We build treadmill gait trainers for rehabilitation clinics; a hoist carries the patient's trunk. We need the gait rehabilitation robot that hangs on our lift linkage behind the patient and moves both hips and both knees in step with the belt.

1. Volume is 100 a year. Parts and assembly should cost under 9,000 euros, and tooling under 10,000 euros in all.
2. Patients weigh up to 135 kg, one leg up to 22 kg. It must suit 350 to 450 mm from hip to knee, a lowest shank support 310 to 390 mm below the knee, and a pelvis 300 to 420 mm wide. Leg supports shift 40 mm fore and aft and 40 mm sideways.
3. One therapist makes these settings without tools.
4. Hip: 25 degrees back to 40 forward, 50 N m sustained, 100 N m peak, 130 degrees/s.
5. Knee: straight to 70 degrees bent, 30 N m sustained, 80 N m peak, 300 degrees/s.
6. Each joint reports the patient's own effort.
7. Without power, staff can move the legs by hand.
8. Solid stops end every joint's travel. Limit signals reach our safety relay without software between.
9. Fingers are kept out of the moving joints.
10. The patient leans back with 400 N at the pelvis and 250 N at the back, and pushes 250 N sideways at the hip. Leg supports take 250 N at the thigh and 120 N at the lower shank.
11. The linkage has a flat face with clearance holes for four M10 screws, 110 mm across by 290 mm high. Between the upper and lower pairs it is open, and a hand can reach in from behind.
12. Our cabinet holds the motor drivers and supplies 48 V (400 W on average), 12 V and CAN. Cables must unplug at the frame, and no plug may fit a wrong socket.
13. It passes between handrails 800 mm apart and weighs at most 60 kg.
14. Use is indoors, about five hours of walking a day, with surfaces wiped clean.

**Design reasoning**

**What a heavy leg asks of the joints**

The hoist carries the trunk, so the robot swings legs. With a 22 kg leg, about 8 kg of robot below the hip, and the centre of mass about 0.4 m down, holding the hip 30 degrees forward takes 30 × 9.81 × 0.4 × 0.5 = 59 N m, and 76 N m at 40 degrees. That lasts a moment in each stride, so it belongs under the 100 N m peak. The patient's leaning loads go into the frame.

**Drives that fit beside the handrail**

A motor on the hip axis is the obvious layout. For a 420 mm pelvis the leg plane lies 274 mm from the middle. Adding 42 mm of hip arm and an 88 mm motor gives 404 mm, past the handrail before any gearbox is fitted. A worm gear would turn the motor out of the way, but a self-locking one traps the patient without power.

I use a ball screw that pushes a lever at each joint. It runs backward and no brake is fitted, so the leg gives way by hand. Motor and screw lie side by side, joined by a toothed belt. In line, the knee's motor and a 30 mm coupling would reach about 320 mm above the knee, where the hip arm already stands on a 350 mm thigh.

All four joints share one actuator head: a 200 W servo motor (0.64 N m rated, 1.9 peak), 18 to 22 tooth pulleys and a 12 × 5 screw. One head in 400 copies a year serves the cost aim better than two designs. At 87 % efficiency the rated push is 0.64 × 22/18 × 0.87 × 2π / 0.005 = 855 N.

- Hip: the 100 mm lever has its shortest arm, 68 mm, at 30 degrees back. That gives 855 × 0.068 = 58 N m. The drivers cap the peak at 120 N m, which is 1.8 kN in the rod. At 130 degrees/s and the highest ratio, 153, the motor turns at 3,300 rpm.
- Knee: the 56 mm lever has its shortest arm, 41 mm, at 80 degrees. That gives 35 N m. The 90 N m cap puts 2.2 kN in the rod. At 300 degrees/s and a ratio of 86, the motor turns at 4,300 of its 5,000 rpm.

A 3 kN load cell in each push rod reads the effort. The head rocks on two 10 mm trunnions in bronze bushes, so the lever's arc doesn't bend the screw.

**Joints that stop without electronics**

Each link turns in two ball bearings, 6005 at the hip and 6004 at the knee, one in each side plate. A magnet on the shaft's end gives the angle.

A cam on the link covers two inductive switches through the whole range and leaves them one degree beyond it, so a broken lead also reads as a trip. Next the link meets a urethane buffer on a steel post. At the hip's backward end the thigh bar meets it 35 mm from the axis, so 120 N m puts 3.4 kN on the post. Its 12 mm body sees 1,700 N × 24.5 mm / 170 mm³ = 245 MPa, which suits 42CrMo4 as long as the leg arrives slowly.

**Legs that change length**

The whole knee drive rides on the lower thigh. A rod from the hip arm to the knee would change its geometry with every thigh setting.

The thigh bar's tongue, 36 × 23.8 mm in 7075, slides between rails and side plates in 10 mm steps, held by an index pin and a thumb screw. At 460 mm, 68 mm of it is still engaged. With 120 N m at the hip and the load at the lowest cuff, the tongue's root sees 103 N m. Even if its whole width were cut to the depth of the index holes, 16.8 mm, the stress would be 61 MPa. The shank has a tongue in a box-section sleeve, with 100 mm of travel.

Cuffs sit on bent 10 mm rods that slide fore and aft, and clamps slide sideways on them. With 250 N at the far clamp position, 166 mm from the rod's straight leg, the rod sees 41,500 / 95 = 440 MPa. Annealed stainless would bend, so the rods are grade 420 and must be hardened; the model names only the grade. Flats key rods and clamps, and the ends of the flats are the stops, so nothing turns or falls off when a screw is slack.

**A pelvis that stays centred**

Two separately clamped arms would let the therapist set the patient off centre. One Tr16x4 screw, right-hand on one side and left-hand on the other, moves both carriages equally and holds its setting. They run on two 16 mm rods, 272 mm apart.

A 250 N side push at the hip acts 411 mm ahead of the rods. Four bushings share that moment at about 1 kN each, against 12 kN static. The rods see about 75 MPa from it.

The pelvic pad's spindle runs back through the mounting plate, so its handwheel stands in the linkage's open middle. The back pad slides on a slotted post. At its highest, 250 N gives 16 MPa across the post's upper screw holes.

**What a hundred a year allows**

Most plates, blocks and bars are milled from aluminium. Castings would need patterns and still need every bearing seat machined. Each right or left hip plate serves on both legs, outside on one and inside on the other, and both knee modules are alike but for the side that their cuffs sit on.

The covers are vacuum-formed ABS with a 2.6 mm wall and 2.6 degrees of draft. Six injection moulds would exceed the tooling limit. The mounting plate is laser-cut 10 mm steel, which holds the M10 threads; countersunk screws keep its rear face flat.

**Cables across moving joints**

Each motor has one 6 mm hybrid cable and each joint board one 4 mm bus cable. They end in six sockets under the frame, all keyed differently. Loops in the hip arm feed the hip's swing, and loops under the thigh covers feed the thigh's length.

**Assembly and service**

The carriages go on rods and width screw first, then side plates, pads and mounting plate. Actuators are built on the bench, where a shim is picked to take the float out of the screw's bearings. Each joint is laid on one side plate and closed with the other. The knee module then slides onto the thigh bar, and the leg is bolted to its beam. For service the covers come off with M4 screws, and the knee module slides off once its two cables are unplugged, its pin is pulled and its stop and thumb screws are out.

**Check against the brief**

1. Cost and tooling: not costed; both must be priced before release. The shared actuator head, the plates used on both legs and the formed covers serve the aim.
2. Fit: met. Thigh 340 to 460 mm, lowest cuff 297 to 397 mm, pelvis 299 to 451 mm, cuffs 50 mm fore and aft and 40 mm sideways. Thigh hoops and straps are chosen for each patient and come separately. At the narrowest pelvis the two legs' hoops would meet with both clamps beyond 169 mm, so the clamps stop at 166 mm, which keeps 40 mm of travel. Carriages that went on to 275 mm would bring the hoops together at 157 mm already. The 6 mm left between the hoops is to be tested with the legs at their longest and pressed together.
3. No tools: met, the grip of the cuffs' thumb screws to be tested. Set screws for the cuffs' depth would need a key, and ratchet handles on neighbouring clamps could be left pointing at each other. So knurled thumb screws lock both: the depth from outside, 20 mm clear of the shank's index pin, and the clamps from behind, where those of thigh and upper shank stay 20 mm apart with the knee bent to 80 degrees.
4. Hip: met; 30 back to 45 forward, 58 and 120 N m, 150 degrees/s.
5. Knee: met on its own, missed with the hip far back; 0 to 80 degrees, 35 and 90 N m, 349 degrees/s. With the hip more than 10 back, the controller must keep the knee under 55, or the lowest cuff can reach the ball knob that locks the carriage. Walking doesn't go there. The layout and the solid stops must keep the cuff clear of the whole frame and still leave 25 and 70 degrees free; its sweep has to be worked out.
6. Effort: to be tested. A load cell in each drive reads the force, from which the controller must take off the weight and inertia of leg and robot.
7. Free by hand: met by layout, the force to be tested. The price is that a raised leg sinks when power fails. Damping that needs no power, still to be sized, must slow it and yet let staff move the leg.
8. Limit signals: met, by two switches a joint that open one degree past its range and are wired to the relay. Stops: at both ends of every joint, but not shown to hold a moving leg. At the hip's full 150 degrees/s, 30 kg at 0.4 m carries ½ × 4.8 × 2.62² = 16 J. Over the 2 mm that the hip's buffer can give, that averages 8 kN. Softer buffers with more stroke, and posts to suit, must be sized for hips and knees.
9. Fingers: to be tested. A guard shuts the hip's slot ahead of the thigh bar, and a sector the knee's ahead of the shank. Behind the bars both slots are open, up to 62 and 38 mm wide, and the hip's push rod runs out through its own. Where the hip's slot is widened for the cables, it also leaves 13 mm on each side of the thigh bar and its guard. Guards that follow the bars must close all these gaps. A long thigh leaves a 13 mm gap at the top of its cover, from which a finger could reach the belt. So the front rail ends in a wall, 18 mm high, that stands ahead of the thigh bar and parts the two at every thigh length. On the thigh's inner side no saddle fills the cover's notch for the cuff rod. A finger fits into the 13 mm between plate and cover there, and could reach the ball nut about 60 mm in. A cap must close this notch.
10. Loads: the structure meets them by calculation, at the values above. Whether the screws that clamp the depth of back pad and cuffs hold without slipping is to be tested. The pelvic 400 N goes straight down the spindle, at about 4 MPa on its collar. The lower cuff's rod sees 210 MPa. The thigh rod's 440 MPa returns with every stride, so its fatigue strength under chrome has to be worked out. A peak torque taken by one cuff alone is to be tested.
11. Mounting: met, by four M10 threads 110 mm across by 290 mm high in a flat rear face.
12. Supply: sockets met, 400 W to be tested. Hips at 50 N m and knees at 30 N m, with two-second strides, do about 160 W of work.
13. Width: met, 713 mm at the widest setting. Mass: estimated at 50 kg, to be weighed.
14. Wiping: met, by painted covers and vinyl pads. Duty: life to be tested, above all the cable loops. The thigh covers have no vents, so a thermal switch in each motor guards against heat.

**Before release**

The changes under points 5, 7, 8 and 9 and the hardening of the cuff rods are not yet in the model that follows. Nothing goes to a clinic until all of them are in, the open sums are done and every test named above is passed.

design.py (build123d, millimetres) builds the pieces and their assembly, and ends with product, the parts list, where each made piece names the folder of its shop programs. Its other words: bodies: what moves as one, the first standing still; joins: how the copies of a body hold; joints: a tree, each at 0 in the pose drawn; stops: copies that meet at the end of a range; loops: pins that close a linkage; couples: gears, screws, belts and cables; cables: drawn only; order: each copy with the way it comes from, and how far; show: about six seconds of the product at work; stands: false if it is held, hung or bolted down; mounted: what a wall, door or bench holds; part_of: the larger machine; yearly: how many are made in a year; spec: the ratings, loads, sizes and flows of such a product; drives: what moves each axis; tools: tool points with their payload. Part 1 of 4:

FILE: design.py
"""Powered leg orthosis of a treadmill gait trainer: pelvic frame, two hip arms, two thighs, two shanks."""

import functools
import math

from build123d import *


# ---------------------------------------------------------------- axes and pose
HIP_HEIGHT = 676.3  # the lowest cuff touches z = 0; in use the host holds the hips at the patient's height
LEG_OFFSET = 286  # middle of the pelvis to each leg's plane
THIGH, THIGH_RANGE = 360, (340, 460)
SHANK_TRAVEL = 100  # knee to ankle 300 to 400
INDEX_PITCH, INDEX_PIN, INDEX_DEPTH = 10, 6, 6
TICK_X, TICK_W, TICK_DEPTH = (5, 10), 1, 0.3  # length scales on both tongues
HIP_RANGE, KNEE_RANGE = (-30, 45), (0, 80)  # flexion is positive; within them the gait swings by 50 and 80 at most
# With the hip more than 10 back the controller keeps the knee under 55, short of where the lowest cuff would reach the ball knob.
HIP_POSE = {"right": -18, "left": 0}
KNEE_POSE = {"right": 3, "left": 1}

# ---------------------------------------------------------------- pelvic frame: origin amid the back plate's front face
FRAME_BEHIND, FRAME_ABOVE = 439, 68  # from the hip axis
PLATE = 15
FRAME_W, FRAME_H, SIDE_DEPTH = 466, 334, 57
WINDOW_Y, WINDOW_W, WINDOW_H = 85, 80, 240
SIDE_Y = FRAME_W / 2 - PLATE  # inner face of each side plate
SIDE_SCREWS = (-130, 0, 130)
GUIDE_D, GUIDE_X, GUIDE_Z, GUIDE_SEAT, GUIDE_THREAD = 16, 28, 136, 6, 19
LUG, LUG_T, LUG_SCREW = 55, 16, 17
WIDTH_D, WIDTH_LEAD, WIDTH_Z = 16, 4, 77  # Tr16x4, right and left hand
WIDTH_THREAD, RUN_OUT, END_PLAY = (94, 214), 8, 0.3  # from the middle
THREAD_FLANK, THREAD_PLAY, CREST_BREAK = 15, 0.05, 0.2
THRUST_WASHER_D, THRUST_WASHER_T = 24, 1.5  # under each handwheel's hub: the pair holds the screw endwise
WIDTH_RANGE = (-73, 3)  # each side: 299 to 451 between the hip pads
JOURNAL, BUSH_OD, BUSH_FLANGE = 12, 16, 4
NUT_D, NUT_FLANGE_D, NUT_FLANGE, NUT_SCREW, NUT_MOUTH = 24, 46, 10, 17, 17.5  # both mouths are countersunk past the thread's root
CARRIAGE_X, CARRIAGE_H = (2, 59), 326
CARRIAGE_Y = {"inner": 93, "outer": 196}  # inboard face of each plate; the inner one meets the pelvic stem tube at the narrowest setting
BUSHING_D, BUSHING_L, BUSHING_FLANGE_D, BUSHING_FLANGE, BUSHING_PCD = 28, 37, 48, 6, 38  # the sizes of LMF16
BEAM_T, BEAM_H, BEAM_END, BEAM_TAB = 25, (-25, 55), 40, -68  # heights from the hip axis; end beyond the leg's plane
BEAM_SCREWS, ARM_SCREWS, ARM_DOWEL = (-5, 35), (-12, 30), 9
BEAM_NOSE = 1  # past the inner carriage plate, for a wall beside the counterbores
WHEEL_D, WHEEL_HUB, WHEEL_DEPTH, WHEEL_PIN, WHEEL_GAP = 90, 26, 23, 11, THRUST_WASHER_T + END_PLAY
KNOB_D, KNOB_STUD = 50, 36  # each locks its carriage on the lower guide rod
POST_W, POST_T, POST_Z, POST_SLOT = 70, 22, (35, 449), (260, 406)
POST_SCREWS = [(y, z) for y in (-22, 22) for z in (60, 144)]
MOUNT_W, MOUNT_T, MOUNT_Z, MOUNT_GAP = 266, 10, (-167, 207), 78
MOUNT_SPACERS = [(y, z) for y in (-100, 100) for z in (-144, 144)]
MOUNT_WINDOW = (35, 105, -100, 100)
HOST_HOLES = [(y, z) for y in (-55, 55) for z in (-130, 160)]  # four M10 to the lift linkage
PANEL_W, PANEL_T, PANEL_Z, PANEL_SCREW = 170, 5, (-203, -145), (40, -156)
SOCKET_Z, SOCKET_REAR, SOCKET_GLAND = -186, 32, 10  # behind the panel each has a closed backshell that ends in a cable gland
SOCKETS = {"bus": (12, 16, 16, 19), "knee": (40, 20, 23, 24), "hip": (70, 20, 23, 24)}  # from the middle; thread in the panel, plug's thread (M16, M23), flats
SOCKET_KEYS = {"right": {"bus": 0, "knee": 80, "hip": 120}, "left": {"bus": 90, "knee": 160, "hip": 200}}  # no plug fits another's socket

# ---------------------------------------------------------------- pads and their stems
STEM_D, STEM_L, STEM_FLANGE_D, STEM_FLANGE, STEM_PCD = 40, 152, 58, 20, 49
STEM_ROD_D, STEM_ROD_L, STEM_ROD_BORE, STEM_THREAD = 20, 190, 12, 18
STEM_GROOVE, STEM_GROOVE_DEPTH, STEM_SCREW = (44, 124), 2, 10  # groove from the rod's rear; guide screw from the tube's mouth
STEM_WALL = {"back": 16, "pelvic": 8}
STEM_DOWEL = 19
BACK_PAD_Z, PAD_X = 372, 235
PAD_PLATE, PAD_PLATE_T, PAD_SCREW = 100, 6, 38
PADS = {"back": (170, 265, 30, 9), "pelvic": (260, 265, 70, 9), "hip": (110, 110, 19, 6)}  # width, height, thickness, board
PAD_CORNER, PAD_EDGE, VINYL = 16, 7, 1
TEE_NUT_D, TEE_NUT_L, TEE_NUT_FLANGE = 6.5, 8, (15, 1.2)
HIP_PAD_AT = (-3, 2)
SPINDLE_D, SPINDLE_LEAD, SPINDLE_X = 10, 1.5, (-199, 87)  # with its handwheel behind the mounting plate
SPINDLE_NUT_L, SPINDLE_NUT_FLANGE = 16, 3

# ---------------------------------------------------------------- actuator: origin at its trunnions, z toward the rod eye, x toward the motor
BLOCK_X, BLOCK_W, BLOCK_T, BLOCK_SCREW = 34, 34, 14, 12.5
TRUNNION_D, TRUNNION_L, TRUNNION_BUSH_D, TRUNNION_FLANGE = 10, 8.5, 12, (18, 1)
MOTOR, MOTOR_L, MOTOR_PILOT, MOTOR_PCD, MOTOR_SHAFT, MOTOR_SHAFT_L = 60, 88, 50, 70, 14, 30
MOTOR_PLATE_T, BELT_CENTRES, BELT_TAKE_UP = 8, 55, 3
MOTOR_FLANGE, MOTOR_SOCKET = 9, (17, 8)  # M17x1 on the end cap
MOTOR_PLUG_D, MOTOR_PLUG_H, MOTOR_PLUG_TAIL = 21, 24, (22, 16)  # the cable leaves so far out and so high
BELT_PITCH, BELT_W, BELT_T, PULLEY_W = 5, 9, 1.7, 14  # belt 210-5M-9
PULLEY_TEETH, PULLEY_FLANGE_D = {"motor": 18, "screw": 22}, {"motor": 32, "screw": 38}
PULLEY_D = {which: teeth * BELT_PITCH / math.pi - 1.14 for which, teeth in PULLEY_TEETH.items()}
PULLEY_Z = -30.5
THRUST_BORE, THRUST_D, THRUST_W, THRUST_Z, THRUST_CLEAR = 8, 22, 14, -9.5, 17  # two 708 angular contact bearings
SHIM_BORE, SHIM_T = 16, 0.2  # DIN 988, picked so that the motor plate nips the pair's outer rings
SCREW_D, SCREW_LEAD, SCREW_TAIL = 12, 5, -39
BALL_NUT_D, BALL_NUT_L, BALL_NUT_FLANGE, BALL_NUT_SQUARE, BALL_NUT_ROUND, BALL_NUT_PCD = 24, 30, 8, 30, 40, 32
TUBE_D, TUBE_BORE, TUBE_END, STUD = 20, 13, 3, 10
CELL_D, CELL_L = 25, 24
EYE_D, EYE_W, EYE_NECK, FORK, FORK_FLOOR = 20, 12, 13, 12.2, 14
PIN_D, PIN_BUSH_D = 8, 10
PUSH_TUBE_L = {"hip": 134, "knee": 83}
SCREW_TIP = {"hip": 168, "knee": 118}
PIVOT = {"hip": (-293, -38), "knee": (48, 194)}  # on the upper link, from the joint's axis
LEVER = {"hip": (-39, -92), "knee": (46, 32)}  # on the lower link, from the joint's axis

# ---------------------------------------------------------------- joints: x forward, y up, z across the leg
BEARING = {"hip": (25, 47, 12, 32), "knee": (20, 42, 12, 27)}  # 6005 and 6004: bore, outside, width, inner ring
HUB_W = {"hip": 41, "knee": 28}  # over the link's bosses
LINK_W = {"hip": 36, "knee": 24}
PLATE_Z = {"hip": (32, 42), "knee": (18.1, 26.1)}
BOSS_R, SHOULDER = {"hip": 29, "knee": 26}, 1.5
LOCK_NUT = {"hip": (25, 38, 7), "knee": (17, 28, 5)}  # KM5 and KM3: thread, outside, width
LOCK_NUT_PITCH, LOCK_NUT_FACE = {"hip": 1.5, "knee": 1}, {"hip": 32, "knee": 24}  # DIN 981: the face bears on the bearing's inner ring
KEY_W, KEY_L, KEY_SEAT, KEYWAY = 5, 20, 3, 2.3  # DIN 6885: depth in the shaft and in the hub
BOARD_W, BOARD_L, BOARD_T, BOARD_SCREW, BOARD_GAP, MAGNET_GAP = 36, 68, 1.6, 29, 6, 3
BOARD_WAY, PLUG_X = {"hip": (-1, 0), "knee": (0, 1)}, 10  # the end with the bus and load cell plugs faces the cables
SWITCH_D, SWITCH_L, SWITCH_GAP = 5, 20, 0.7
SWITCH_RADII, SWITCH_ANGLE = {"hip": (33, 43), "knee": (54, 65)}, {"hip": 106, "knee": -57}  # two channels over one cam of the lower link
TRIP = 1  # the cam covers both switches through the whole range, and leaves them so many degrees beyond either end; the buffer meets a degree later
STOP_AT = {"hip": (46, 197), "knee": (38, -80)}  # radius and angle of the one post that ends both ways
STOP_POST, SPIGOT_L = {"hip": (12, 10), "knee": (10, 8)}, 7  # its body, and its spigots in the side plates
BUFFER = {"hip": (20, 30), "knee": (18, 22)}  # outside and length; the strokes leave room to squeeze its wall by half

# ---------------------------------------------------------------- hip arm
ARM_REAR = CARRIAGE_X[1] + BEAM_T - FRAME_BEHIND
ARM_BLOCK_T, ARM_BLOCK_Y, ARM_BLOCK_SCREWS, ARM_BLOCK_DOWELS = 20, (-30, 44), (-7.5, 7, 21.5), (-21, 35)
ARM_DOWEL_L, ARM_BLOCK_DOWEL_IN = 24, 14.5
HIP_PLATE = [(47, 45, 46), (-150, 56, 600), (ARM_REAR, ARM_BLOCK_Y[1], 0), (ARM_REAR, ARM_BLOCK_Y[0], 0), (-333, ARM_BLOCK_Y[0], 9), (-308, -62, 20),
             (-100, -62, 30), (-62, -33, 20), (47, -57, 46)]
HIP_WINDOWS = [(-227, -5, 96, 70), (-130, -8, 60, 64)]  # middle and size
SPACER_POSTS, POST_D, POST_THREAD = [(-169, 5), (-80, -20)], 10, 13
COVER_TIES, TIE_L, TIE_HOLE = [(-324, -5), (-169, 36), (-68, 10)], 80, 8.5  # three screws from the inner side hold both halves
WALL, DRAFT, SEAM = 2.6, 2.6, 0.5  # the covers' wall, their draft in degrees, and the gap between two halves
HIP_COVER = [(56, 55, 55), (-150, 69, 900), (-345, 62, 25), (-356, -22, 90), (-316, -84, 90), (-165, -116, 250), (-105, -112, 35), (-62, -46, 12),
             (56, -67, 55)]
HIP_PANEL = [(-128, 27, 20), (-304, 21, 26), (-298, -46, 50), (-205, -76, 80), (-122, -78, 34), (-94, -28, 24)]
HIP_BEVEL, EDGE_BEVEL, PANEL_RISE, PANEL_SLOPE = 16, 4, 4, 6
COVER_BOSS_D, COVER_BOSS_L = 14, 10
HIP_BOSS = (38, 28, 9)  # foot radius, top radius, height
HIP_SLOT, HIP_SLOT_W = (-112, 70, -105, -12), 22  # the thigh bar swings in it
BELLY_SLOT, BELLY_SLOT_W = (-140, -90, -125, -95), 26  # for the plunger and rails of a short thigh
CABLE_SLOT, CABLE_SLOT_W = (-58, 40, -105, -30), 31
VENT_X, VENT_L, VENT_W, VENT_PITCH, VENT_Y, VENTS = -258, 34, 5, 11, -12, 5
GROMMET_AT, GROMMET_D = (-246, -76), 24
MOTOR_CABLE, BUS_CABLE, CELL_LEAD, SWITCH_LEAD = 6, 4, 2.5, 2
GROMMET_WAYS = {MOTOR_CABLE: (4, 3), BUS_CABLE: (3, -4)}  # a pair of each, left and right of the middle
GUARD_R, GUARD_T, GUARD_BEND, GUARD_SWEEP, GUARD_TAIL = 50, 1.5, 60, 80, 6  # it turns with the thigh bar and shuts the slot in the arm's nose
GUARD_FOOT, GUARD_SCREW = -65, (-59, 9)

# ---------------------------------------------------------------- thigh and shank
BAR, LUG_R, HIP_CAM_R = 40, 12, 48  # the cam on the thigh bar's head is its flexion stop too
THIGH_SHOULDER, TONGUE, TONGUE_END = -122, 23.8, -313  # from the hip axis
CLIP_AT, CLIP_BORE, CLIP_SCREW = (0, -92), 10.4, 12  # the cable clip
THIGH_FRAME, RAIL_T = 48, 12  # from here on heights are from the knee axis
RAIL_TOP, RAIL_END = 215, 27
RAIL_WALL = (3.5, 18)  # thickness and height of the wall on the front rail: it keeps fingers beside the tongue from the belt
RAIL_SCREWS, RAIL_DOWELS, RAIL_DOWEL = (44, 96, 165), (62, 191), (5, 50)
RAIL_RELIEF_Y, RAIL_RELIEF_W, RAIL_RELIEF_DEPTH = (67, 91), 22, 3  # in the front rail, for the ball nut's flange with the knee bent
THIGH_PLUNGER, THIGH_CLAMP, THIGH_CLAMP_Z, GROOVE_DEPTH, GROOVE_SPARE = 178, 155, 11, 2, 2
THIGH_STOP, THIGH_STOP_Z, STOP_GROOVE_DEPTH = 156, -11.5, 4.5  # a locked screw in a closed groove keeps each section on its tongue
THIGH_STOP_SCREW, SHANK_STOP_SCREW = (8, 16), (6, 10)
THIGH_PLATE = [(61, 206, 12), (-24, 202, 17), (-24, 16, 9), (-29, 0, 26), (-15, -46, 14), (14, -49, 20), (37, -67, 8), (48, -53, 8), (29, -18, 30), (29, 8, 30), (24, 24, 30),
               (24, 161, 20), (61, 182, 14)]  # it clears the ball nut's flange, however that is turned
STANDOFFS, STANDOFF_L = (62, 172), 13  # the thigh covers' screws
THIGH_COVER = [(185, 251, 92), (36, 251, 45), (8, 210, 25), (-30, 208, 24), (-30, 65, 120), (-52, -75, 70), (97, -76, 72)]
THIGH_PANEL = [(167, 237, 75), (19, 237, 43), (22, 52, 14), (-27, 28, 30), (-24, -61, 54), (80, -61, 57)]
KNEE_BOSS, KNEE_BOSS_X = (38, 30, 7), 33
COVER_BUFFER, COVER_BUFFER_AT = (20, 10), (103, 163)  # a pushed cover lands on the motor
KNEE_LEVER = [(54, 43, 10.5), (35, 43, 10.5), (35, 18, 4), (-20, 18, 18), (-20, -80, 0), (20, -80, 0), (20, 0, 0)]
KNEE_SECTOR_R, KNEE_CAM_R, KNEE_CAM_W = 74, 50, 30  # the sector shuts the cover's slot ahead of the shank and carries the cam
KNEE_SLOT = (-60, 30, -90, 25)  # the shank swings in it
SHANK_W, SHANK_NECK, SHANK_SHOULDER, SHANK_END = 35, -52, -152, -307
SHANK_HOLES, SHANK_HOLE_D = (-66, -95), 22
SLEEVE_Y, SLEEVE_WALL, SLEEVE_PLAY = (-316, -155), 6, 0.4
SHANK_PLUNGER, SHANK_CLAMP, SHANK_STOP = -175, -198, (-8.5, -162)
HANDLE_D, HANDLE_OUT, HANDLE_DOWN, HANDLE_BEND, HANDLE_TURN = 8, 34, 44, 12, 45  # the shank's clamp handle
FOOT_ARM = [(20, -114, 0), (20, -144, 0), (178, -144, 28), (178, -89, 5), (164, -89, 5), (156, -114, 8)]
FOOT_ARM_T, FOOT_ARM_SCREWS = 18, (-121, -137)
FOOT_PIN_AT, FOOT_PIN_D, FOOT_PIN_L, FOOT_PIN_IN = (178, -106), 6, 28, 13

# ---------------------------------------------------------------- cuffs
CUFF_Y = {"thigh": 126, "upper": -134, "lower": -297}
CUFF_ROD_D, CUFF_ROD_BEND, CUFF_FLATS = 10, 22, 8  # two flats on each leg of the rod key it, and their ends are the stops
CUFF_SLOT = (CUFF_FLATS + 0.05, CUFF_ROD_D + 0.1)  # width and depth
SADDLE_T, SADDLE_X, SADDLE_H, SADDLE_TAIL, SADDLE_SCREW = 12.8, (-38, 24), 44, 34, 15
SADDLE_BOSS = (-21, 13)  # front end and top of the raised tail, which gives the thumb screw its thread
CUFF_ROD_Z = PLATE_Z["knee"][1] + CUFF_SLOT[1] / 2
CUFF_ROD_TIP, CUFF_ROD_CORNER = {"thigh": 30, "shank": 69}, {"thigh": -138, "shank": -143}
CUFF_ROD_REAR, CUFF_ROD_SLANT, CUFF_ROD_SPAN = -89, 70, 184
CUFF_TRAVEL, CLAMP_RANGE, STOP_PLAY = 50, (126, 166), 0.1  # the rods stand fully back, where they still pass each other at the knee's stop
CUFF_SET_X = {"thigh": -33, "shank": 0}  # thumb screws that lock the depth
CUFF_BLOCK_H, CUFF_BLOCK_T, CUFF_BLOCK_SINK = 36, 27, 7.5  # with its base, which shuts the slot
CUFF_BLOCK_SCREWS = [(10, -11), (-10, 11)]
CLAMP, CLAMP_W, HOOP_SCREW = 34, 32, 10.5
CLAMP_PIN, CLAMP_PIN_Z = (4, 26), 9  # two pins lie along the rod's flats
CLAMP_AT = {"right": {"thigh": 162, "upper": 140, "lower": 140}, "left": {"thigh": 154, "upper": 132, "lower": 132}}  # inboard of the rod's straight leg
HOOP_W, HOOP_DEPTH, HOOP_H, HOOP_T, HOOP_R = 150, (102, 88), 35, 3, 47  # the short arm lies to the patient's right

# ---------------------------------------------------------------- threads and screws
PITCH = {3: 0.5, 4: 0.7, 5: 0.8, 6: 1, 8: 1.25, 10: 1.5, 12: 1.75, 14: 2}
TAP_DRILL = {3: 2.5, 4: 3.3, 5: 4.2, 6: 5, 8: 6.8, 10: 8.5, 12: 10.2, 14: 12}
CLEAR = {3: 3.4, 4: 4.5, 5: 5.5, 6: 6.6, 8: 9, 10: 11, 14: 14.5}
COUNTERBORE = {4: 8, 5: 9.5, 6: 11, 8: 14, 10: 17.5}
HEAD_DEPTH = {4: 4.2, 5: 5.5, 6: 6.5, 8: 9, 10: 10}
CAP_HEAD = {3: 5.5, 4: 7, 5: 8.5, 6: 10, 8: 13, 10: 16, 14: 21}
LEAD_IN = 0.5

# ---------------------------------------------------------------- fits
GUIDE_BORE, SHAFT_JOURNAL, HUB_PLAY = GUIDE_D + 0.04, JOURNAL - 0.04, 0.02
STEM_BORE, STEM_SEAT, SPINDLE_BORE, MOUNT_BORE = STEM_ROD_D + 0.1, STEM_D + 0.1, JOURNAL + 0.1, JOURNAL + 0.2
CUFF_BORE, INDEX_HOLE, DOWEL_HOLE, SPACER_BORE = CUFF_ROD_D + 0.1, INDEX_PIN + 0.1, PIN_D + 0.1, THRUST_BORE + 0.1
DOWEL_PLAY, SPIGOT_PLAY, GROOVE_PLAY = 0.02, 0.06, 0.2
SCREW_WAY, ROD_WAY, TIP_GROOVE = WIDTH_D + 2, GUIDE_D + 1, 6.2
COVER_HOLE, BOARD_HOLE, WHEEL_PIN_D = 5, 3.2, 4
PRESS, BUSH_PRESS = 0.02, 0.03  # seats of bearings and m6 dowels are so much under size; bushes are sold so much over it (r7)
MAGNET_D, MAGNET_H, MAGNET_POCKET = 6, 3, 6.1

UP, DOWN = (Align.CENTER, Align.CENTER, Align.MIN), (Align.CENTER, Align.CENTER, Align.MAX)
X, Y, Z = Vector(1, 0, 0), Vector(0, 1, 0), Vector(0, 0, 1)


# ================================================================ features
def spots(way, *points):
    """Places on a face, each with its z pointing out of the work."""
    return [Location(Plane(point, z_dir=way)) for point in points]


def sunk(places, depth):
    return [place * Pos(0, 0, -depth) for place in places]


def circle_of(pcd, count=4, start=45):
    turns = [math.radians(start + 360 * k / count) for k in range(count)]
    return [(pcd / 2 * math.cos(t), pcd / 2 * math.sin(t)) for t in turns]


def polar(radius, angle):
    return radius * math.cos(math.radians(angle)), radius * math.sin(math.radians(angle))


def outline(corners, inset=0):
    """A face inside corners (x, y, radius), taken anticlockwise; inset moves a fully rounded outline inward."""
    turns = []
    for before, (x, y, radius), after in zip(corners[-1:] + corners[:-1], corners, corners[1:] + corners[:1]):
        here = Vector(x, y)
        a, b = (here - Vector(*before[:2])).normalized(), (Vector(*after[:2]) - here).normalized()
        run = radius * math.tan(math.radians(a.get_angle(b)) / 2)
        turns.append((here - a * run + Z.cross(a) * inset, a, here + b * run + Z.cross(b) * inset, radius))
    edges = []
    for (start, way, end, radius), (following, *_) in zip(turns, turns[1:] + turns[:1]):
        if radius:
            edges.append(Edge.make_tangent_arc(start, way, end))
        edges.append(Edge.make_line(end, following))
    return Face(Wire(edges))


def rectangle(x0, x1, y0, y1, *radii):
    """Corners of a rectangle, from the lower left; one radius for all or one for each."""
    radii = (radii or (0,)) * 4
    return [(x0, y0, radii[0]), (x1, y0, radii[1]), (x1, y1, radii[2]), (x0, y1, radii[3])]


def slab(corners, start, end, plane=Plane.XY, mode=Mode.ADD):
    extrude(plane.offset(start) * outline(corners), amount=end - start, dir=plane.z_dir, mode=mode)


def boss(at, d, start, end, mode=Mode.ADD):
    with Locations((*at, start)):
        Cylinder(d / 2, end - start, align=UP, mode=mode)


def sector(radii, angles, half, mode=Mode.ADD):
    """Part of a ring about z, between two radii and two angles."""
    section = Plane.XZ.rotated((0, 0, angles[0])) * outline(rectangle(*radii, -half, half))
    revolve(section, Axis.Z, angles[1] - angles[0], mode=mode)


def lands(start, *steps, edge=LEAD_IN, mode=Mode.ADD):
    """A round body along z from start, in steps of (diameter, end); outer corners are chamfered."""
    points, radii = [(0, start)], [0, *(d / 2 for d, _ in steps), 0]
    for k, (d, end) in enumerate(steps, 1):
        r = d / 2
        first, last = (min(edge, r - other, (end - start) / 3) if r - other > 0.3 else 0 for other in (radii[k - 1], radii[k + 1]))
        points += [(r - first, start), (r, start + first), (r, end - last), (r - last, end)]
        start = end
    points = [*dict.fromkeys(points), (0, start)]
    revolve(Face(Wire.make_polygon([(r, 0, z) for r, z in points])), Axis.Z, mode=mode)


def drill(places, d, depth):
    with Locations(*places):
        Cylinder(d / 2, depth, align=DOWN, mode=Mode.SUBTRACT)


def countersink(places, d, wide):
    with Locations(*places):
        Cone(d / 2, wide / 2, (wide - d) / 2, align=DOWN, mode=Mode.SUBTRACT)


def seat(places, d, depth):
    """A bore that fits, with its lead-in."""
    drill(places, d, depth)
    countersink(places, d, d + 2 * LEAD_IN)


def tap(places, d, depth):
    """A blind thread, drilled three pitches deeper."""
    drill(places, d, depth)
    drill(places, TAP_DRILL[d], depth + 3 * PITCH[d])


def counterbore(places, d, through, depth=None):
    drill(places, CLEAR[d], through)
    drill(places, COUNTERBORE[d], depth or HEAD_DEPTH[d])


def groove(plane, start, end, width, depth):
    """A round-ended slot between two points of a plane, cut against its normal."""
    with BuildSketch(plane) as sketch:
        middle = (Vector(start) + Vector(end)) / 2
        SlotCenterPoint(middle, end, width)
    extrude(sketch.sketch, amount=-depth, mode=Mode.SUBTRACT)


def ticks(heights, half):
    """A length scale on both faces of a tongue."""
    for s in (-1, 1):
        for y in heights:
            groove(Plane((0, y, s * half), x_dir=X, z_dir=Z * s), (TICK_X[0], 0), (TICK_X[1], 0), TICK_W, TICK_DEPTH)


def hexagon(flats, start, end, mode=Mode.ADD):
    slab([(x, y, 0) for x, y in circle_of(flats / math.cos(math.pi / 6), 6, 0)], start, end, mode=mode)


def ring(bore, outside, length):
    with BuildPart() as part:
        Cylinder(outside / 2, length, align=UP)
        boss((0, 0), bore, 0, length, Mode.SUBTRACT)
    return part.part


def sleeve(bore, outside, length):
    """A turned spacer."""
    with BuildPart() as part:
        lands(0, (outside, length), edge=0.3)
        boss((0, 0), bore, 0, length, Mode.SUBTRACT)
    return part.part


def handed(shape, plane):
    with BuildPart() as part:
        add(shape)
        mirror(about=plane, mode=Mode.REPLACE)
    return part.part


# ================================================================ pelvic frame
SIDE_HOLES = spots(-X, *[(-PLATE, s * (SIDE_Y + PLATE / 2), z) for s in (-1, 1) for z in SIDE_SCREWS])
LUG_HOLES = spots(-X, *[(-PLATE, 0, s * GUIDE_Z + k * LUG_SCREW) for s in (-1, 1) for k in (-1, 1)])
PANEL_HOLES = spots(-X, *[(-PLATE, s * PANEL_SCREW[0], PANEL_SCREW[1]) for s in (-1, 1)])
POST_HOLES = spots(-X, *[(-PLATE, y, z) for y, z in POST_SCREWS])
SPACER_HOLES = spots(-X, *[(-PLATE, y, z) for y, z in MOUNT_SPACERS])
STEM_HOLES = circle_of(STEM_PCD, 3, 0)
GUIDE_HEIGHTS = (-GUIDE_Z, GUIDE_Z)
STEM_PLANE = Plane((0, 0, 0), x_dir=Z, z_dir=X)  # stems lie along the frame's x


def make_back_plate():
    with BuildPart() as part:
        slab(rectangle(-FRAME_W / 2, FRAME_W / 2, -FRAME_H / 2, FRAME_H / 2, 10), -PLATE, 0, Plane.YZ)
        for y in (-WINDOW_Y, WINDOW_Y):
            slab(rectangle(y - WINDOW_W / 2, y + WINDOW_W / 2, -WINDOW_H / 2, WINDOW_H / 2, 12), -PLATE, 0, Plane.YZ, Mode.SUBTRACT)
        drill(SIDE_HOLES, CLEAR[6], PLATE)
        counterbore(LUG_HOLES, 6, PLATE)
        drill(POST_HOLES, 8, PLATE)
        drill(SPACER_HOLES, 10, PLATE)
        drill(PANEL_HOLES, 5, PLATE)
        seat(spots(-X, (-PLATE, 0, 0)), STEM_SEAT, PLATE)
        drill(spots(-X, *[(-PLATE, -b, a) for a, b in STEM_HOLES]), 5, PLATE)
    return part.part


def make_left_side_plate():
    """y = 0 is its inner face."""
    with BuildPart() as part:
        slab(rectangle(0, SIDE_DEPTH, -FRAME_H / 2, FRAME_H / 2, 0, 10, 10, 0), -PLATE, 0, Plane.XZ)
        seat(spots(-Y, *[(GUIDE_X, 0, z) for z in GUIDE_HEIGHTS]), GUIDE_BORE, GUIDE_SEAT)
        rod_screws = spots(Y, *[(GUIDE_X, PLATE, z) for z in GUIDE_HEIGHTS])
        drill(rod_screws, CLEAR[8], PLATE)
        countersink(rod_screws, CLEAR[8], 18)
        seat(spots(-Y, (GUIDE_X, 0, WIDTH_Z)), BUSH_OD, PLATE)
        tap(spots(-X, *[(0, PLATE / 2, z) for z in SIDE_SCREWS]), 6, 17)
    return part.part


def make_right_side_plate():
    return handed(make_left_side_plate(), Plane.XZ)


def make_rod_lug():
    with BuildPart() as part:
        slab(rectangle(0, LUG, -LUG / 2, LUG / 2, 0, 10, 10, 0), -LUG_T / 2, LUG_T / 2, Plane.XZ)
        seat(spots(-Y, (GUIDE_X, -LUG_T / 2, 0)), GUIDE_BORE, LUG_T)
        tap(spots(-X, (0, 0, -LUG_SCREW), (0, 0, LUG_SCREW)), 6, 14)
    return part.part


def make_guide_rod():
    half = SIDE_Y + GUIDE_SEAT
    with BuildPart() as part:
        lands(-half, (GUIDE_D, half))
        tap(spots(Z, (0, 0, half)) + spots(-Z, (0, 0, -half)), 8, GUIDE_THREAD)
    return part.part


WIDTH_ROOT, WIDTH_END = WIDTH_D - WIDTH_LEAD - 0.5, FRAME_W / 2 + WHEEL_GAP + WHEEL_DEPTH
WIDTH_BORE, WIDTH_CREST = WIDTH_D - WIDTH_LEAD + 0.1, WIDTH_D + 0.5  # in the nuts


def trapezoid_thread(start, end, root, mouth, edge=0):
    """Cuts a right-hand Tr groove from its root's diameter to that of its mouth; on +x it lies at start and at each lead from there. edge breaks the screw's crests."""
    pitch_r, lean = WIDTH_D / 2 - WIDTH_LEAD / 4, math.copysign(math.tan(math.radians(THREAD_FLANK)), mouth - root)
    flank = [(r, WIDTH_LEAD / 4 + THREAD_PLAY + (r - pitch_r) * lean) for r in (root / 2, WIDTH_D / 2 - edge / (1 - lean) if edge else mouth / 2)]
    if edge:
        flank.append((mouth / 2, flank[1][1] + mouth / 2 - flank[1][0]))
    section = Face(Wire.make_polygon([(r, 0, -half) for r, half in flank] + [(r, 0, half) for r, half in reversed(flank)]))
    turn = Solid.sweep(section, Wire([Edge.make_helix(WIDTH_LEAD, WIDTH_LEAD, pitch_r)]), is_frenet=True)
    add([turn.moved(Pos(0, 0, z)) for z in range(start, end, WIDTH_LEAD)], mode=Mode.SUBTRACT)


def width_screw_half():
    """From the middle outward, as turned before it is threaded; the thread's ends are chamfered to below its root."""
    (start, end), relief = WIDTH_THREAD, WIDTH_ROOT - 0.1
    lands(-1, (WIDTH_D, start - RUN_OUT), (relief, end + RUN_OUT - 1), (SHAFT_JOURNAL, WIDTH_END))
    lands(start, (WIDTH_D, end), edge=(WIDTH_D - relief) / 2)


def make_width_screw():
    """Along z, which points to the patient's left: right-hand thread there, left-hand thread at the other end."""
    with BuildPart() as part:
        width_screw_half()
        trapezoid_thread(WIDTH_THREAD[0] - WIDTH_LEAD, WIDTH_THREAD[1] + 1, WIDTH_ROOT, WIDTH_D + 0.6, CREST_BREAK)
        split(bisect_by=Plane.XY)
        mirror(about=Plane.XY)
        pin = FRAME_W / 2 + WHEEL_GAP + WHEEL_PIN
        drill(spots(Y, (0, JOURNAL / 2, -pin)) + spots(X, (JOURNAL / 2, 0, pin)), WHEEL_PIN_D - PRESS, JOURNAL)
    return part.part


def make_left_width_nut():
    """z = 0 is the flange's seat; the body points outboard."""
    with BuildPart() as part:
        lands(-NUT_FLANGE, (NUT_FLANGE_D, 0), (NUT_D - 0.04, PLATE))
        boss((0, 0), WIDTH_BORE, -NUT_FLANGE, PLATE, Mode.SUBTRACT)
        countersink(spots(Z, (0, 0, PLATE)) + spots(-Z, (0, 0, -NUT_FLANGE)), WIDTH_BORE, NUT_MOUTH)
        trapezoid_thread(-4 * WIDTH_LEAD, PLATE + WIDTH_LEAD, WIDTH_CREST, WIDTH_BORE - 0.6)
        drill(spots(Z, (-NUT_SCREW, 0, 0), (NUT_SCREW, 0, 0)), 5, NUT_FLANGE)
    return part.part


def make_right_width_nut():
    return handed(make_left_width_nut(), Plane.XZ)


def make_width_screw_bush():
    with BuildPart() as part:
        lands(-BUSH_FLANGE, (22, 0), (BUSH_OD + BUSH_PRESS, PLATE), edge=0.3)
        boss((0, 0), JOURNAL + 0.02, -BUSH_FLANGE, PLATE, Mode.SUBTRACT)
    return part.part


def make_thrust_washer():
    return ring(JOURNAL + 0.1, THRUST_WASHER_D, THRUST_WASHER_T)


def carriage_plate(outer):
    """y = 0 to 15."""
    with BuildPart() as part:
        slab(rectangle(*CARRIAGE_X, -CARRIAGE_H / 2, CARRIAGE_H / 2, 3, 12, 12, 3), -PLATE, 0, Plane.XZ)
        for z in GUIDE_HEIGHTS:
            drill(spots(-Y, (GUIDE_X, 0, z)), ROD_WAY, PLATE)
            drill(spots(-Y, *[(GUIDE_X + a, 0, z + b) for a, b in circle_of(BUSHING_PCD)]), 4, PLATE)
        tap(spots(X, *[(CARRIAGE_X[1], PLATE / 2, z - FRAME_ABOVE) for z in BEAM_SCREWS]), 8, 16)
        if outer:
            seat(spots(-Y, (GUIDE_X, 0, WIDTH_Z)), NUT_D, PLATE)
            drill(spots(-Y, *[(GUIDE_X, 0, WIDTH_Z + s * NUT_SCREW) for s in (-1, 1)]), CLEAR[5], PLATE)
            drill(spots(-Z, (GUIDE_X, PLATE / 2, -CARRIAGE_H / 2)), 8, CARRIAGE_H / 2 - GUIDE_Z)  # the ball knob's lock screw
        else:
            drill(spots(-Y, (GUIDE_X, 0, WIDTH_Z)), SCREW_WAY, PLATE)
    return part.part


def make_inner_carriage_plate():
    return carriage_plate(False)


def make_outer_carriage_plate():
    return carriage_plate(True)


def make_linear_bushing():
    with BuildPart() as part:
        lands(0, (BUSHING_FLANGE_D, BUSHING_FLANGE), (BUSHING_D, BUSHING_L))
        boss((0, 0), GUIDE_BORE, 0, BUSHING_L, Mode.SUBTRACT)
        counterbore(spots(Z, *[(a, b, BUSHING_FLANGE) for a, b in circle_of(BUSHING_PCD)]), 4, BUSHING_FLANGE)
    return part.part


def beam_holes(side):
    """From the front into the carriage plates, and from the rear into the hip arm."""
    front = spots(X, *[(BEAM_T, side * (y + PLATE / 2), z) for y in CARRIAGE_Y.values() for z in BEAM_SCREWS])
    return front, spots(-X, *[(0, side * LEG_OFFSET, z) for z in ARM_SCREWS])


def make_left_arm_beam():
    """x = 0 is its rear face, z = 0 the hip's height."""
    inner, outer, (low, high) = CARRIAGE_Y["inner"] - BEAM_NOSE, LEG_OFFSET + BEAM_END, BEAM_H
    tab = LEG_OFFSET - BEAM_END
    with BuildPart() as part:
        slab([(inner, low, 2), (tab, low, 10), (tab, BEAM_TAB, 5), (outer - 6, BEAM_TAB, 5), (outer - 6, low - 8, 9), (outer, low, 3), (outer, high, 4), (inner, high, 2)], 0, BEAM_T, Plane.YZ)
        front, rear = beam_holes(1)
        counterbore(front, 8, BEAM_T)
        counterbore(rear, 10, BEAM_T)
        seat(spots(X, (BEAM_T, LEG_OFFSET, ARM_DOWEL)), PIN_D - PRESS, BEAM_T)
    return part.part


def make_right_arm_beam():
    return handed(make_left_arm_beam(), Plane.XZ)


def make_handwheel():
    """z = 0 is the hub's inner face; the crank stands on +x."""
    rim_r, rim_z, rim_d = WHEEL_D / 2 - 6.5, 37, 13
    with BuildPart() as part:
        lands(0, (WHEEL_HUB, 32), edge=1.5)
        with Locations((0, 0, rim_z)):
            Torus(rim_r, rim_d / 2)
        slab([(-rim_r, rim_z - 3, 0), (-10, 20, 0), (10, 20, 0), (rim_r, rim_z - 3, 0), (rim_r, rim_z + 3, 0), (10, 30, 0), (-10, 30, 0), (-rim_r, rim_z + 3, 0)], -11, 11, Plane.XZ)
        grip = outline([(0, rim_z, 0), (5, rim_z, 0), (5, rim_z + 9, 0), (8.5, rim_z + 11, 2), (11.5, rim_z + 62, 8), (0, rim_z + 62, 0)])
        revolve(Pos(rim_r, 0, 0) * (Plane.XZ * grip), Axis((rim_r, 0, 0), Z))
        boss((0, 0), JOURNAL, 0, WHEEL_DEPTH + 2, Mode.SUBTRACT)
        drill(spots(X, (WHEEL_HUB / 2, 0, WHEEL_PIN)), WHEEL_PIN_D - PRESS, WHEEL_HUB)
    return part.part


def make_ball_knob():
    """z = 0 is the stud's tip."""
    with BuildPart() as part:
        lands(-KNOB_STUD - 5, (8, 0))
        with Locations((0, 0, -KNOB_STUD - KNOB_D / 2)):
            Sphere(KNOB_D / 2)
    return part.part


def make_back_post():
    """x = 0 is its front face."""
    with BuildPart() as part:
        slab(rectangle(-POST_W / 2, POST_W / 2, *POST_Z, 3, 3, 10, 10), -POST_T, 0, Plane.YZ)
        groove(Plane.YZ, (0, POST_SLOT[0]), (0, POST_SLOT[1]), 10.2, POST_T)
        drill(spots(X, *[(0, y, z) for y, z in POST_SCREWS]), CLEAR[8], POST_T)
    return part.part


def make_mounting_plate():
    """x = 0 is its front face."""
    with BuildPart() as part:
        slab(rectangle(-MOUNT_W / 2, MOUNT_W / 2, *MOUNT_Z, 20), -MOUNT_T, 0, Plane.YZ)
        for s in (-1, 1):
            slab(rectangle(*sorted(s * y for y in MOUNT_WINDOW[:2]), *MOUNT_WINDOW[2:], 15), -MOUNT_T, 0, Plane.YZ, Mode.SUBTRACT)
        screw_heads = spots(-X, *[(-MOUNT_T, y, z) for y, z in MOUNT_SPACERS])  # the host's face stays flat
        drill(screw_heads, CLEAR[10], MOUNT_T)
        countersink(screw_heads, CLEAR[10], 22.5)
        drill(spots(X, *[(0, y, z) for y, z in HOST_HOLES]), 10, MOUNT_T)
        seat(spots(X, (0, 0, 0)), MOUNT_BORE, MOUNT_T)
    return part.part


def make_mounting_spacer():
    return sleeve(CLEAR[10], 30, MOUNT_GAP)


def make_socket_panel():
    """x = 0 is its front face."""
    with BuildPart() as part:
        slab(rectangle(-PANEL_W / 2, PANEL_W / 2, *PANEL_Z, 6), -PANEL_T, 0, Plane.YZ)
        drill(spots(X, *[(0, s * PANEL_SCREW[0], PANEL_SCREW[1]) for s in (-1, 1)]), CLEAR[5], PANEL_T)
        for y, d, *_ in SOCKETS.values():
            drill(spots(X, (0, -y, SOCKET_Z), (0, y, SOCKET_Z)), d, PANEL_T)  # M16x1 and M20x1
    return part.part


def panel_socket(side, which):
    """A round socket with its own place for the key; the host's plug comes from +z."""
    _, d, plug, flats = SOCKETS[which]
    with BuildPart() as part:
        lands(-SOCKET_REAR, (d - 3.5, SOCKET_GLAND - SOCKET_REAR), (d - 2, -7), (d, 0), (plug, 16), edge=0.3)
        hexagon(flats, 0, 3)
        boss((0, 0), plug - 4, 6, 16, Mode.SUBTRACT)
        slab(rectangle(plug / 2 - 3.5, plug / 2 - 1.5, -1, 1), 6, 14, Plane.XY.rotated((0, 0, SOCKET_KEYS[side][which])))
    return part.part


# ================================================================ pads
def stem_tube(kind):
    """z = 0 is its rear face, x points up."""
    with BuildPart() as part:
        lands(0, (STEM_FLANGE_D, STEM_FLANGE), (STEM_D, STEM_L), edge=1.5)
        bore, floor = STEM_BORE, STEM_WALL[kind]
        seat(spots(Z, (0, 0, STEM_L)), bore, STEM_L - floor)
        if kind == "back":
            boss((0, 0), 10, 0, floor, Mode.SUBTRACT)
            seat(spots(-Z, (-STEM_DOWEL, 0, 0)), 10 - PRESS, 12)
            drill(spots(-Y, (0, -STEM_D / 2, STEM_L - STEM_SCREW)), 6, STEM_D / 2)
        else:
            boss((0, 0), SPINDLE_BORE, 0, floor, Mode.SUBTRACT)
            drill(spots(-Z, *[(a, b, 0) for a, b in STEM_HOLES]), CLEAR[5], STEM_FLANGE)
            drill(spots(-X, (-STEM_D / 2, 0, STEM_L - STEM_SCREW)), 6, STEM_D / 2)
    return part.part


def make_back_stem_tube():
    return stem_tube("back")


def make_pelvic_stem_tube():
    return stem_tube("pelvic")


def make_stem_rod():
    """A thick tube, tapped M14 in front and M14x1 behind, with a closed guide groove on +x."""
    with BuildPart() as part:
        lands(0, (STEM_ROD_D, STEM_ROD_L))
        boss((0, 0), STEM_ROD_BORE, 0, STEM_ROD_L, Mode.SUBTRACT)
        drill(spots(Z, (0, 0, STEM_ROD_L)) + spots(-Z, (0, 0, 0)), 14, STEM_THREAD)
        drill(spots(-Z, (0, 0, 0)), 13, STEM_THREAD + 3)
        groove(Plane.YZ.offset(STEM_ROD_D / 2), (0, STEM_GROOVE[0]), (0, STEM_GROOVE[1]), TIP_GROOVE, STEM_GROOVE_DEPTH)
    return part.part


def make_pad_spindle():
    """Along z, at the frame's x; its thick part lies between the stem tube and the mounting plate."""
    tube, mount = -PLATE - STEM_FLANGE, -PLATE - MOUNT_GAP
    with BuildPart() as part:
        wall = tube + STEM_WALL["pelvic"]
        lands(SPINDLE_X[0], (SHAFT_JOURNAL, mount + 0.2), (18, tube - 0.2), (SHAFT_JOURNAL, wall), (7.6, wall + 4), (SPINDLE_D, SPINDLE_X[1]))
        drill(spots(X, (JOURNAL / 2, 0, SPINDLE_X[0] + WHEEL_DEPTH - WHEEL_PIN)), WHEEL_PIN_D - PRESS, JOURNAL)
    return part.part


def make_spindle_nut():
    with BuildPart() as part:
        lands(-SPINDLE_NUT_FLANGE, (19, 0), (12.6, 2), (14, SPINDLE_NUT_L))
        boss((0, 0), SPINDLE_D, -SPINDLE_NUT_FLANGE, SPINDLE_NUT_L, Mode.SUBTRACT)
    return part.part


PAD_HOLES = [(a * PAD_SCREW, b * PAD_SCREW) for a in (-1, 1) for b in (-1, 1)]


def make_pad_plate():
    with BuildPart() as part:
        slab(rectangle(-PAD_PLATE / 2, PAD_PLATE / 2, -PAD_PLATE / 2, PAD_PLATE / 2, 10), 0, PAD_PLATE_T)
        drill(spots(Z, (0, 0, PAD_PLATE_T)), CLEAR[14], PAD_PLATE_T)
        drill(spots(Z, *[(a, b, PAD_PLATE_T) for a, b in PAD_HOLES]), CLEAR[5], PAD_PLATE_T)
    return part.part


def cushion(kind, inset, start, end=None):
    """The pad's shape, so far inside its skin, from start up to end or to its rounded face."""
    width, height, thickness, _ = PADS[kind]
    radii = (width / 2 - 1,) * 3 + (10,) if kind == "hip" else (PAD_CORNER,)
    with BuildPart() as part:
        extrude(Pos(0, 0, start) * outline(rectangle(-width / 2, width / 2, -height / 2, height / 2, *radii), inset), amount=(end or thickness - inset) - start, dir=Z)
        if end is None:
            fillet(part.faces().sort_by(Axis.Z)[-1].edges(), PAD_EDGE - inset)
    return part.part


def pad_board(kind):
    board = PADS[kind][3]
    with BuildPart() as part:
        add(cushion(kind, VINYL, 0, board))
        if kind != "hip":
            boss((0, 0), 24, 0, board, Mode.SUBTRACT)
            drill(spots(Z, *[(a, b, board) for a, b in PAD_HOLES]), TEE_NUT_D, board)
    return part.part


def pad_foam(kind):
    board = PADS[kind][3]
    with BuildPart() as part:
        add(cushion(kind, VINYL, board))
        if kind != "hip":
            with Locations((0, 0, board)):
                Cone(14, 12, 7, align=UP, mode=Mode.SUBTRACT)  # room for the stem bolt's head
            with Locations(*[(a, b, board) for a, b in PAD_HOLES]):
                Cone(TEE_NUT_FLANGE[0] / 2 + 2, TEE_NUT_FLANGE[0] / 2 + 1, 2, align=UP, mode=Mode.SUBTRACT)
    return part.part


def make_tee_nut():
    """z = 0 is under its flange; the prongs are left off."""
    with BuildPart() as part:
        lands(-TEE_NUT_L, (TEE_NUT_D, 0), TEE_NUT_FLANGE, edge=0)
        boss((0, 0), 5, -TEE_NUT_L, TEE_NUT_FLANGE[1], Mode.SUBTRACT)
    return part.part


def pad_cover(kind):
    with BuildPart() as part:
        add(cushion(kind, 0, 0))
        add(cushion(kind, VINYL, -1), mode=Mode.SUBTRACT)
    return part.part


def make_back_pad_board():
    return pad_board("back")


def make_back_pad_foam():
    return pad_foam("back")


def make_back_pad_cover():
    return pad_cover("back")


def make_pelvic_pad_board():
    return pad_board("pelvic")


def make_pelvic_pad_foam():
    return pad_foam("pelvic")


def make_pelvic_pad_cover():
    return pad_cover("pelvic")


def make_hip_pad_board():
    return pad_board("hip")


def make_hip_pad_foam():
    return pad_foam("hip")


def make_hip_pad_cover():
    return pad_cover("hip")


LEVER_STUD, LEVER_HUB, LEVER_REACH, LEVER_COLLAR = {6: 16, 10: 38}, {6: 14, 10: 22}, {6: 47, 10: 78}, 4


def lever_stud(d):
    """The screw of an adjustable clamp lever: z = 0 is its tip."""
    stud, hub = LEVER_STUD[d], LEVER_HUB[d]
    with BuildPart() as part:
        lands(0, (d, stud), (hub * 0.75, stud + LEVER_COLLAR), (d + 2, stud + hub - 2), edge=0.8)
    return part.part


def lever_handle(d):
    """It points to +x; lifted against its spring, it turns on the stud's splines, which are left off."""
    stud, hub, reach = LEVER_STUD[d], LEVER_HUB[d], LEVER_REACH[d]
    root = stud + hub - 7
    with BuildPart() as part:
        lands(stud + LEVER_COLLAR, (hub, stud + hub), edge=0.8)
        slab([(0, root - 3, 0), (reach, root + reach * 0.15 - 3, 2.5), (reach, root + reach * 0.15 + 4, 2.5), (0, root + 5, 0)], -hub * 0.36, hub * 0.36, Plane.XZ)
        boss((0, 0), d + 2.04, stud, stud + hub - 1.9, Mode.SUBTRACT)
    return part.part


def make_clamp_lever_stud():
    return lever_stud(6)


def make_clamp_lever_handle():
    return lever_handle(6)


def make_post_lever_stud():
    return lever_stud(10)


def make_post_lever_handle():
    return lever_handle(10)


# ================================================================ actuator, the same head at hips and knees
BLOCK_HOLES = [(a * BLOCK_SCREW, b * BLOCK_SCREW) for a in (-1, 1) for b in (-1, 1)]
MOTOR_HOLES, BALL_NUT_HOLES = circle_of(MOTOR_PCD), circle_of(BALL_NUT_PCD)
MOTOR_FACE = -BLOCK_T / 2
MOTOR_PLATE_BACK = MOTOR_FACE - MOTOR_PLATE_T

def make_bearing_block():
    with BuildPart() as part:
        slab(rectangle(-BLOCK_X / 2, BLOCK_X / 2, -BLOCK_W / 2, BLOCK_W / 2, 2), MOTOR_FACE, BLOCK_T / 2)
        seat(spots(-Z, (0, 0, MOTOR_FACE)), THRUST_D, THRUST_Z + THRUST_W + SHIM_T - MOTOR_FACE)
        drill(spots(-Z, (0, 0, MOTOR_FACE)), THRUST_CLEAR, BLOCK_T)
        drill(spots(-Z, *[(a, b, MOTOR_FACE) for a, b in BLOCK_HOLES]), CLEAR[4], BLOCK_T)
        with Locations(*spots(Y, (0, BLOCK_W / 2, 0)), *spots(-Y, (0, -BLOCK_W / 2, 0))):
            Cylinder(TRUNNION_D / 2, TRUNNION_L, align=UP)
        ends = part.edges().group_by(Axis.Y)
        chamfer(ends[0] + ends[-1], LEAD_IN)
    return part.part


def make_motor_plate():
    near, far, narrow = BELT_CENTRES - (MOTOR + BELT_TAKE_UP) / 2, BELT_CENTRES + (MOTOR + BELT_TAKE_UP) / 2, BLOCK_W / 2 - 0.4
    side = [(-BLOCK_X / 2, -narrow, 3), (near, -narrow, 6.5), (near, -MOTOR / 2, 4), (far, -MOTOR / 2, 5)]
    with BuildPart() as part:
        slab(side + [(x, -y, r) for x, y, r in reversed(side)], MOTOR_PLATE_BACK, MOTOR_FACE)
        seat(spots(Z, (0, 0, MOTOR_FACE)), THRUST_D, MOTOR_FACE - THRUST_Z)
        drill(spots(Z, (0, 0, MOTOR_FACE)), THRUST_CLEAR, MOTOR_PLATE_T)
        drill(spots(Z, *[(a, b, MOTOR_FACE) for a, b in BLOCK_HOLES]), 4, MOTOR_PLATE_T)
        for (a, b), width in [((0, 0), MOTOR_PILOT + 0.2), *[(hole, CLEAR[5]) for hole in MOTOR_HOLES]]:  # slots tension the belt
            groove(Plane.XY.offset(MOTOR_FACE), (BELT_CENTRES + a - BELT_TAKE_UP / 2, b), (BELT_CENTRES + a + BELT_TAKE_UP / 2, b), width, MOTOR_PLATE_T)
    return part.part


def make_servo_motor_stator():
    """z = 0 is the flange face: 60 square, pilot 50, four holes of 5.5 on a 70 circle."""
    half = MOTOR / 2
    with BuildPart() as part:
        slab(rectangle(-half, half, -half, half, 4), 0, MOTOR_FLANGE)
        slab([(x, y, 0) for a, b in ((1, 1), (-1, 1), (-1, -1), (1, -1)) for x, y in ((a * half, b * 18), (a * 18, b * half))[::a * b]], MOTOR_FLANGE, 64)
        lands(64, (54, MOTOR_L), edge=2)  # encoder cap
        lands(MOTOR_L, (MOTOR_SOCKET[0], MOTOR_L + MOTOR_SOCKET[1]), edge=0)
        boss((0, 0), MOTOR_PILOT, -3, 0)
        drill(spots(Z, *[(a, b, MOTOR_FLANGE) for a, b in MOTOR_HOLES]), CLEAR[5], MOTOR_FLANGE)
        drill(spots(Z, *[(a, b, 64) for a, b in MOTOR_HOLES]), 13, 64 - MOTOR_FLANGE)  # room for the nuts
        lands(-3, (MOTOR_SHAFT + 0.1, 13), (33, 57), (10.1, 76), edge=0, mode=Mode.SUBTRACT)
    return part.part


def make_servo_motor_rotor():
    with BuildPart() as part:
        lands(-MOTOR_SHAFT_L, (MOTOR_SHAFT, 13.2), (32, 56.8), (10, 75))
        slab(rectangle(MOTOR_SHAFT / 2 - 0.5, MOTOR_SHAFT, -5, 5), -MOTOR_SHAFT_L, -8, mode=Mode.SUBTRACT)  # flat for the set screw
    return part.part


def make_motor_plug():
    """z = 0 lies on the motor's end cap; the cable leaves along +x. Its coupling nut is drawn in one with it."""
    (thread, deep), (out, high) = MOTOR_SOCKET, MOTOR_PLUG_TAIL
    with BuildPart() as part:
        lands(0, (MOTOR_PLUG_D, deep + 2), (thread, MOTOR_PLUG_H))
        with Locations(*spots(X, (0, 0, high))):
            Cylinder(MOTOR_CABLE / 2 + 2.5, out, align=UP)
        boss((0, 0), thread, 0, deep + 0.5, Mode.SUBTRACT)
    return part.part


def pulley(which, bore):
    """The motor's has no outer flange, so the belt slips on from that end."""
    d, teeth, flange = PULLEY_D[which], PULLEY_TEETH[which], PULLEY_FLANGE_D[which]
    with BuildPart() as part:
        boss((0, 0), d, 0, PULLEY_W)
        for at in circle_of(d - 1.2, teeth, 180 / teeth):
            boss(at, 3.1, 0, PULLEY_W, Mode.SUBTRACT)
        if which == "screw":
            boss((0, 0), flange, 0, 1.5)
        boss((0, 0), flange, PULLEY_W - 1.5, PULLEY_W)
        boss((0, 0), bore, 0, PULLEY_W, Mode.SUBTRACT)
        drill(spots(X, (d / 2, 0, PULLEY_W / 2)), 4, d / 2)
    return part.part


def make_motor_pulley():
    return pulley("motor", MOTOR_SHAFT)


def make_screw_pulley():
    return pulley("screw", THRUST_BORE)


def make_toothed_belt():
    """Its teeth are left off."""
    lean, motor = math.asin((PULLEY_D["screw"] - PULLEY_D["motor"]) / 2 / BELT_CENTRES), X * BELT_CENTRES
    upper, lower = (Vector(math.sin(lean), s * math.cos(lean)) for s in (1, -1))
    with BuildPart() as part:
        with BuildSketch():
            for back, mode in ((BELT_T, Mode.ADD), (0, Mode.SUBTRACT)):
                big, small = PULLEY_D["screw"] / 2 + back, PULLEY_D["motor"] / 2 + back
                with BuildLine():
                    ThreePointArc(upper * big, -X * big, lower * big)
                    Line(lower * big, motor + lower * small)
                    ThreePointArc(motor + lower * small, motor + X * small, motor + upper * small)
                    Line(motor + upper * small, upper * big)
                make_face(mode=mode)
        extrude(amount=BELT_W)
    return part.part


def make_screw_bearing_inner():
    return ring(THRUST_BORE, 12, THRUST_W)


def make_screw_bearing_outer():
    return ring(12.04, THRUST_D, THRUST_W)


def make_bearing_shim():
    return ring(SHIM_BORE, THRUST_D, SHIM_T)


def make_pulley_spacer():
    return sleeve(SPACER_BORE, 12, THRUST_Z - PULLEY_Z - PULLEY_W)


def ball_screw(joint):
    with BuildPart() as part:
        lands(SCREW_TAIL, (6, PULLEY_Z + 0.5), (THRUST_BORE, THRUST_Z + THRUST_W), (SCREW_D - 0.1, SCREW_TIP[joint]), edge=0.3)
        slab(rectangle(THRUST_BORE / 2 - 0.5, THRUST_BORE, -4, 4), PULLEY_Z + 3, PULLEY_Z + PULLEY_W - 3, mode=Mode.SUBTRACT)  # flat for the set screw
    return part.part


def make_hip_ball_screw():
    return ball_screw("hip")


def make_knee_ball_screw():
    return ball_screw("knee")


def square_off(start, end):
    for turn in range(0, 360, 90):
        slab(rectangle(BALL_NUT_SQUARE / 2, BALL_NUT_ROUND, -BALL_NUT_ROUND, BALL_NUT_ROUND), start, end, Plane.XY.rotated((0, 0, turn)), Mode.SUBTRACT)


def ball_nut():
    """z = 0 is the face that the push tube is screwed to."""
    with BuildPart() as part:
        lands(-BALL_NUT_L, (BALL_NUT_D, -BALL_NUT_FLANGE), (BALL_NUT_ROUND, 0), edge=0.3)
        square_off(-BALL_NUT_FLANGE, 0)
        boss((0, 0), SCREW_D, -BALL_NUT_L, 0, Mode.SUBTRACT)
        drill(spots(Z, *[(a, b, 0) for a, b in BALL_NUT_HOLES]), CLEAR[4], BALL_NUT_FLANGE)
    return part.part


def make_hip_ball_nut():
    return ball_nut()


def make_knee_ball_nut():
    return ball_nut()


def push_tube(joint):
    length = PUSH_TUBE_L[joint]
    with BuildPart() as part:
        lands(0, (BALL_NUT_ROUND, BALL_NUT_FLANGE), (TUBE_D, length), (6.2, length + 2), (8, length + STUD))
        square_off(0, BALL_NUT_FLANGE)
        seat(spots(-Z, (0, 0, 0)), TUBE_BORE, length - TUBE_END)
        drill(spots(-Z, *[(a, b, 0) for a, b in BALL_NUT_HOLES]), 4, BALL_NUT_FLANGE)
    return part.part


def make_hip_push_tube():
    return push_tube("hip")


def make_knee_push_tube():
    return push_tube("knee")


def make_load_cell():
    with BuildPart() as part:
        lands(0, (CELL_D - 5, 3), (CELL_D, CELL_L - 3), (CELL_D - 5, CELL_L))
        drill(spots(Z, (0, 0, CELL_L)) + spots(-Z, (0, 0, 0)), 8, STUD + 1)
    return part.part


def make_rod_eye():
    """The origin is the middle of its eye; the stud points to -z."""
    with BuildPart() as part:
        lands(-EYE_NECK - STUD, (8, -EYE_NECK - 2), (6.2, -EYE_NECK), (EYE_D, 0), edge=0)
        Sphere(EYE_D / 2)
        for s in (-1, 1):
            slab(rectangle(-EYE_D, EYE_D, *sorted((s * EYE_W / 2, s * EYE_D))), -EYE_NECK, EYE_D, mode=Mode.SUBTRACT)
        seat(spots(Y, (0, EYE_W / 2, 0)), PIN_BUSH_D, EYE_W)
    return part.part


def make_eye_bush():
    return ring(PIN_D + 0.02, PIN_BUSH_D + BUSH_PRESS, EYE_W)


def make_trunnion_bush():
    """z = 0 is the flange's seat."""
    (flange, thick), (inner, outer) = TRUNNION_FLANGE, PLATE_Z["knee"]
    with BuildPart() as part:
        lands(-thick, (flange, 0), (TRUNNION_BUSH_D + BUSH_PRESS, outer - inner), edge=0.2)
        seat(spots(-Z, (0, 0, -thick)), TRUNNION_D + 0.05, outer - inner + thick)
    return part.part


CLIP_GROOVE, CLIP_T, PIN_HEAD = 6, 0.7, 2  # DIN 6799


def lever_pin(joint):
    half = LINK_W[joint] / 2
    with BuildPart() as part:
        lands(-half - 2.6, (PIN_D - 0.03, -half - 1), (CLIP_GROOVE, -half - 0.2), (PIN_D - 0.03, half), (12, half + PIN_HEAD), edge=0)
        chamfer(part.edges().group_by(Axis.Z)[0] + part.edges().group_by(Axis.Z)[-1], LEAD_IN)
    return part.part


def make_hip_lever_pin():
    return lever_pin("hip")
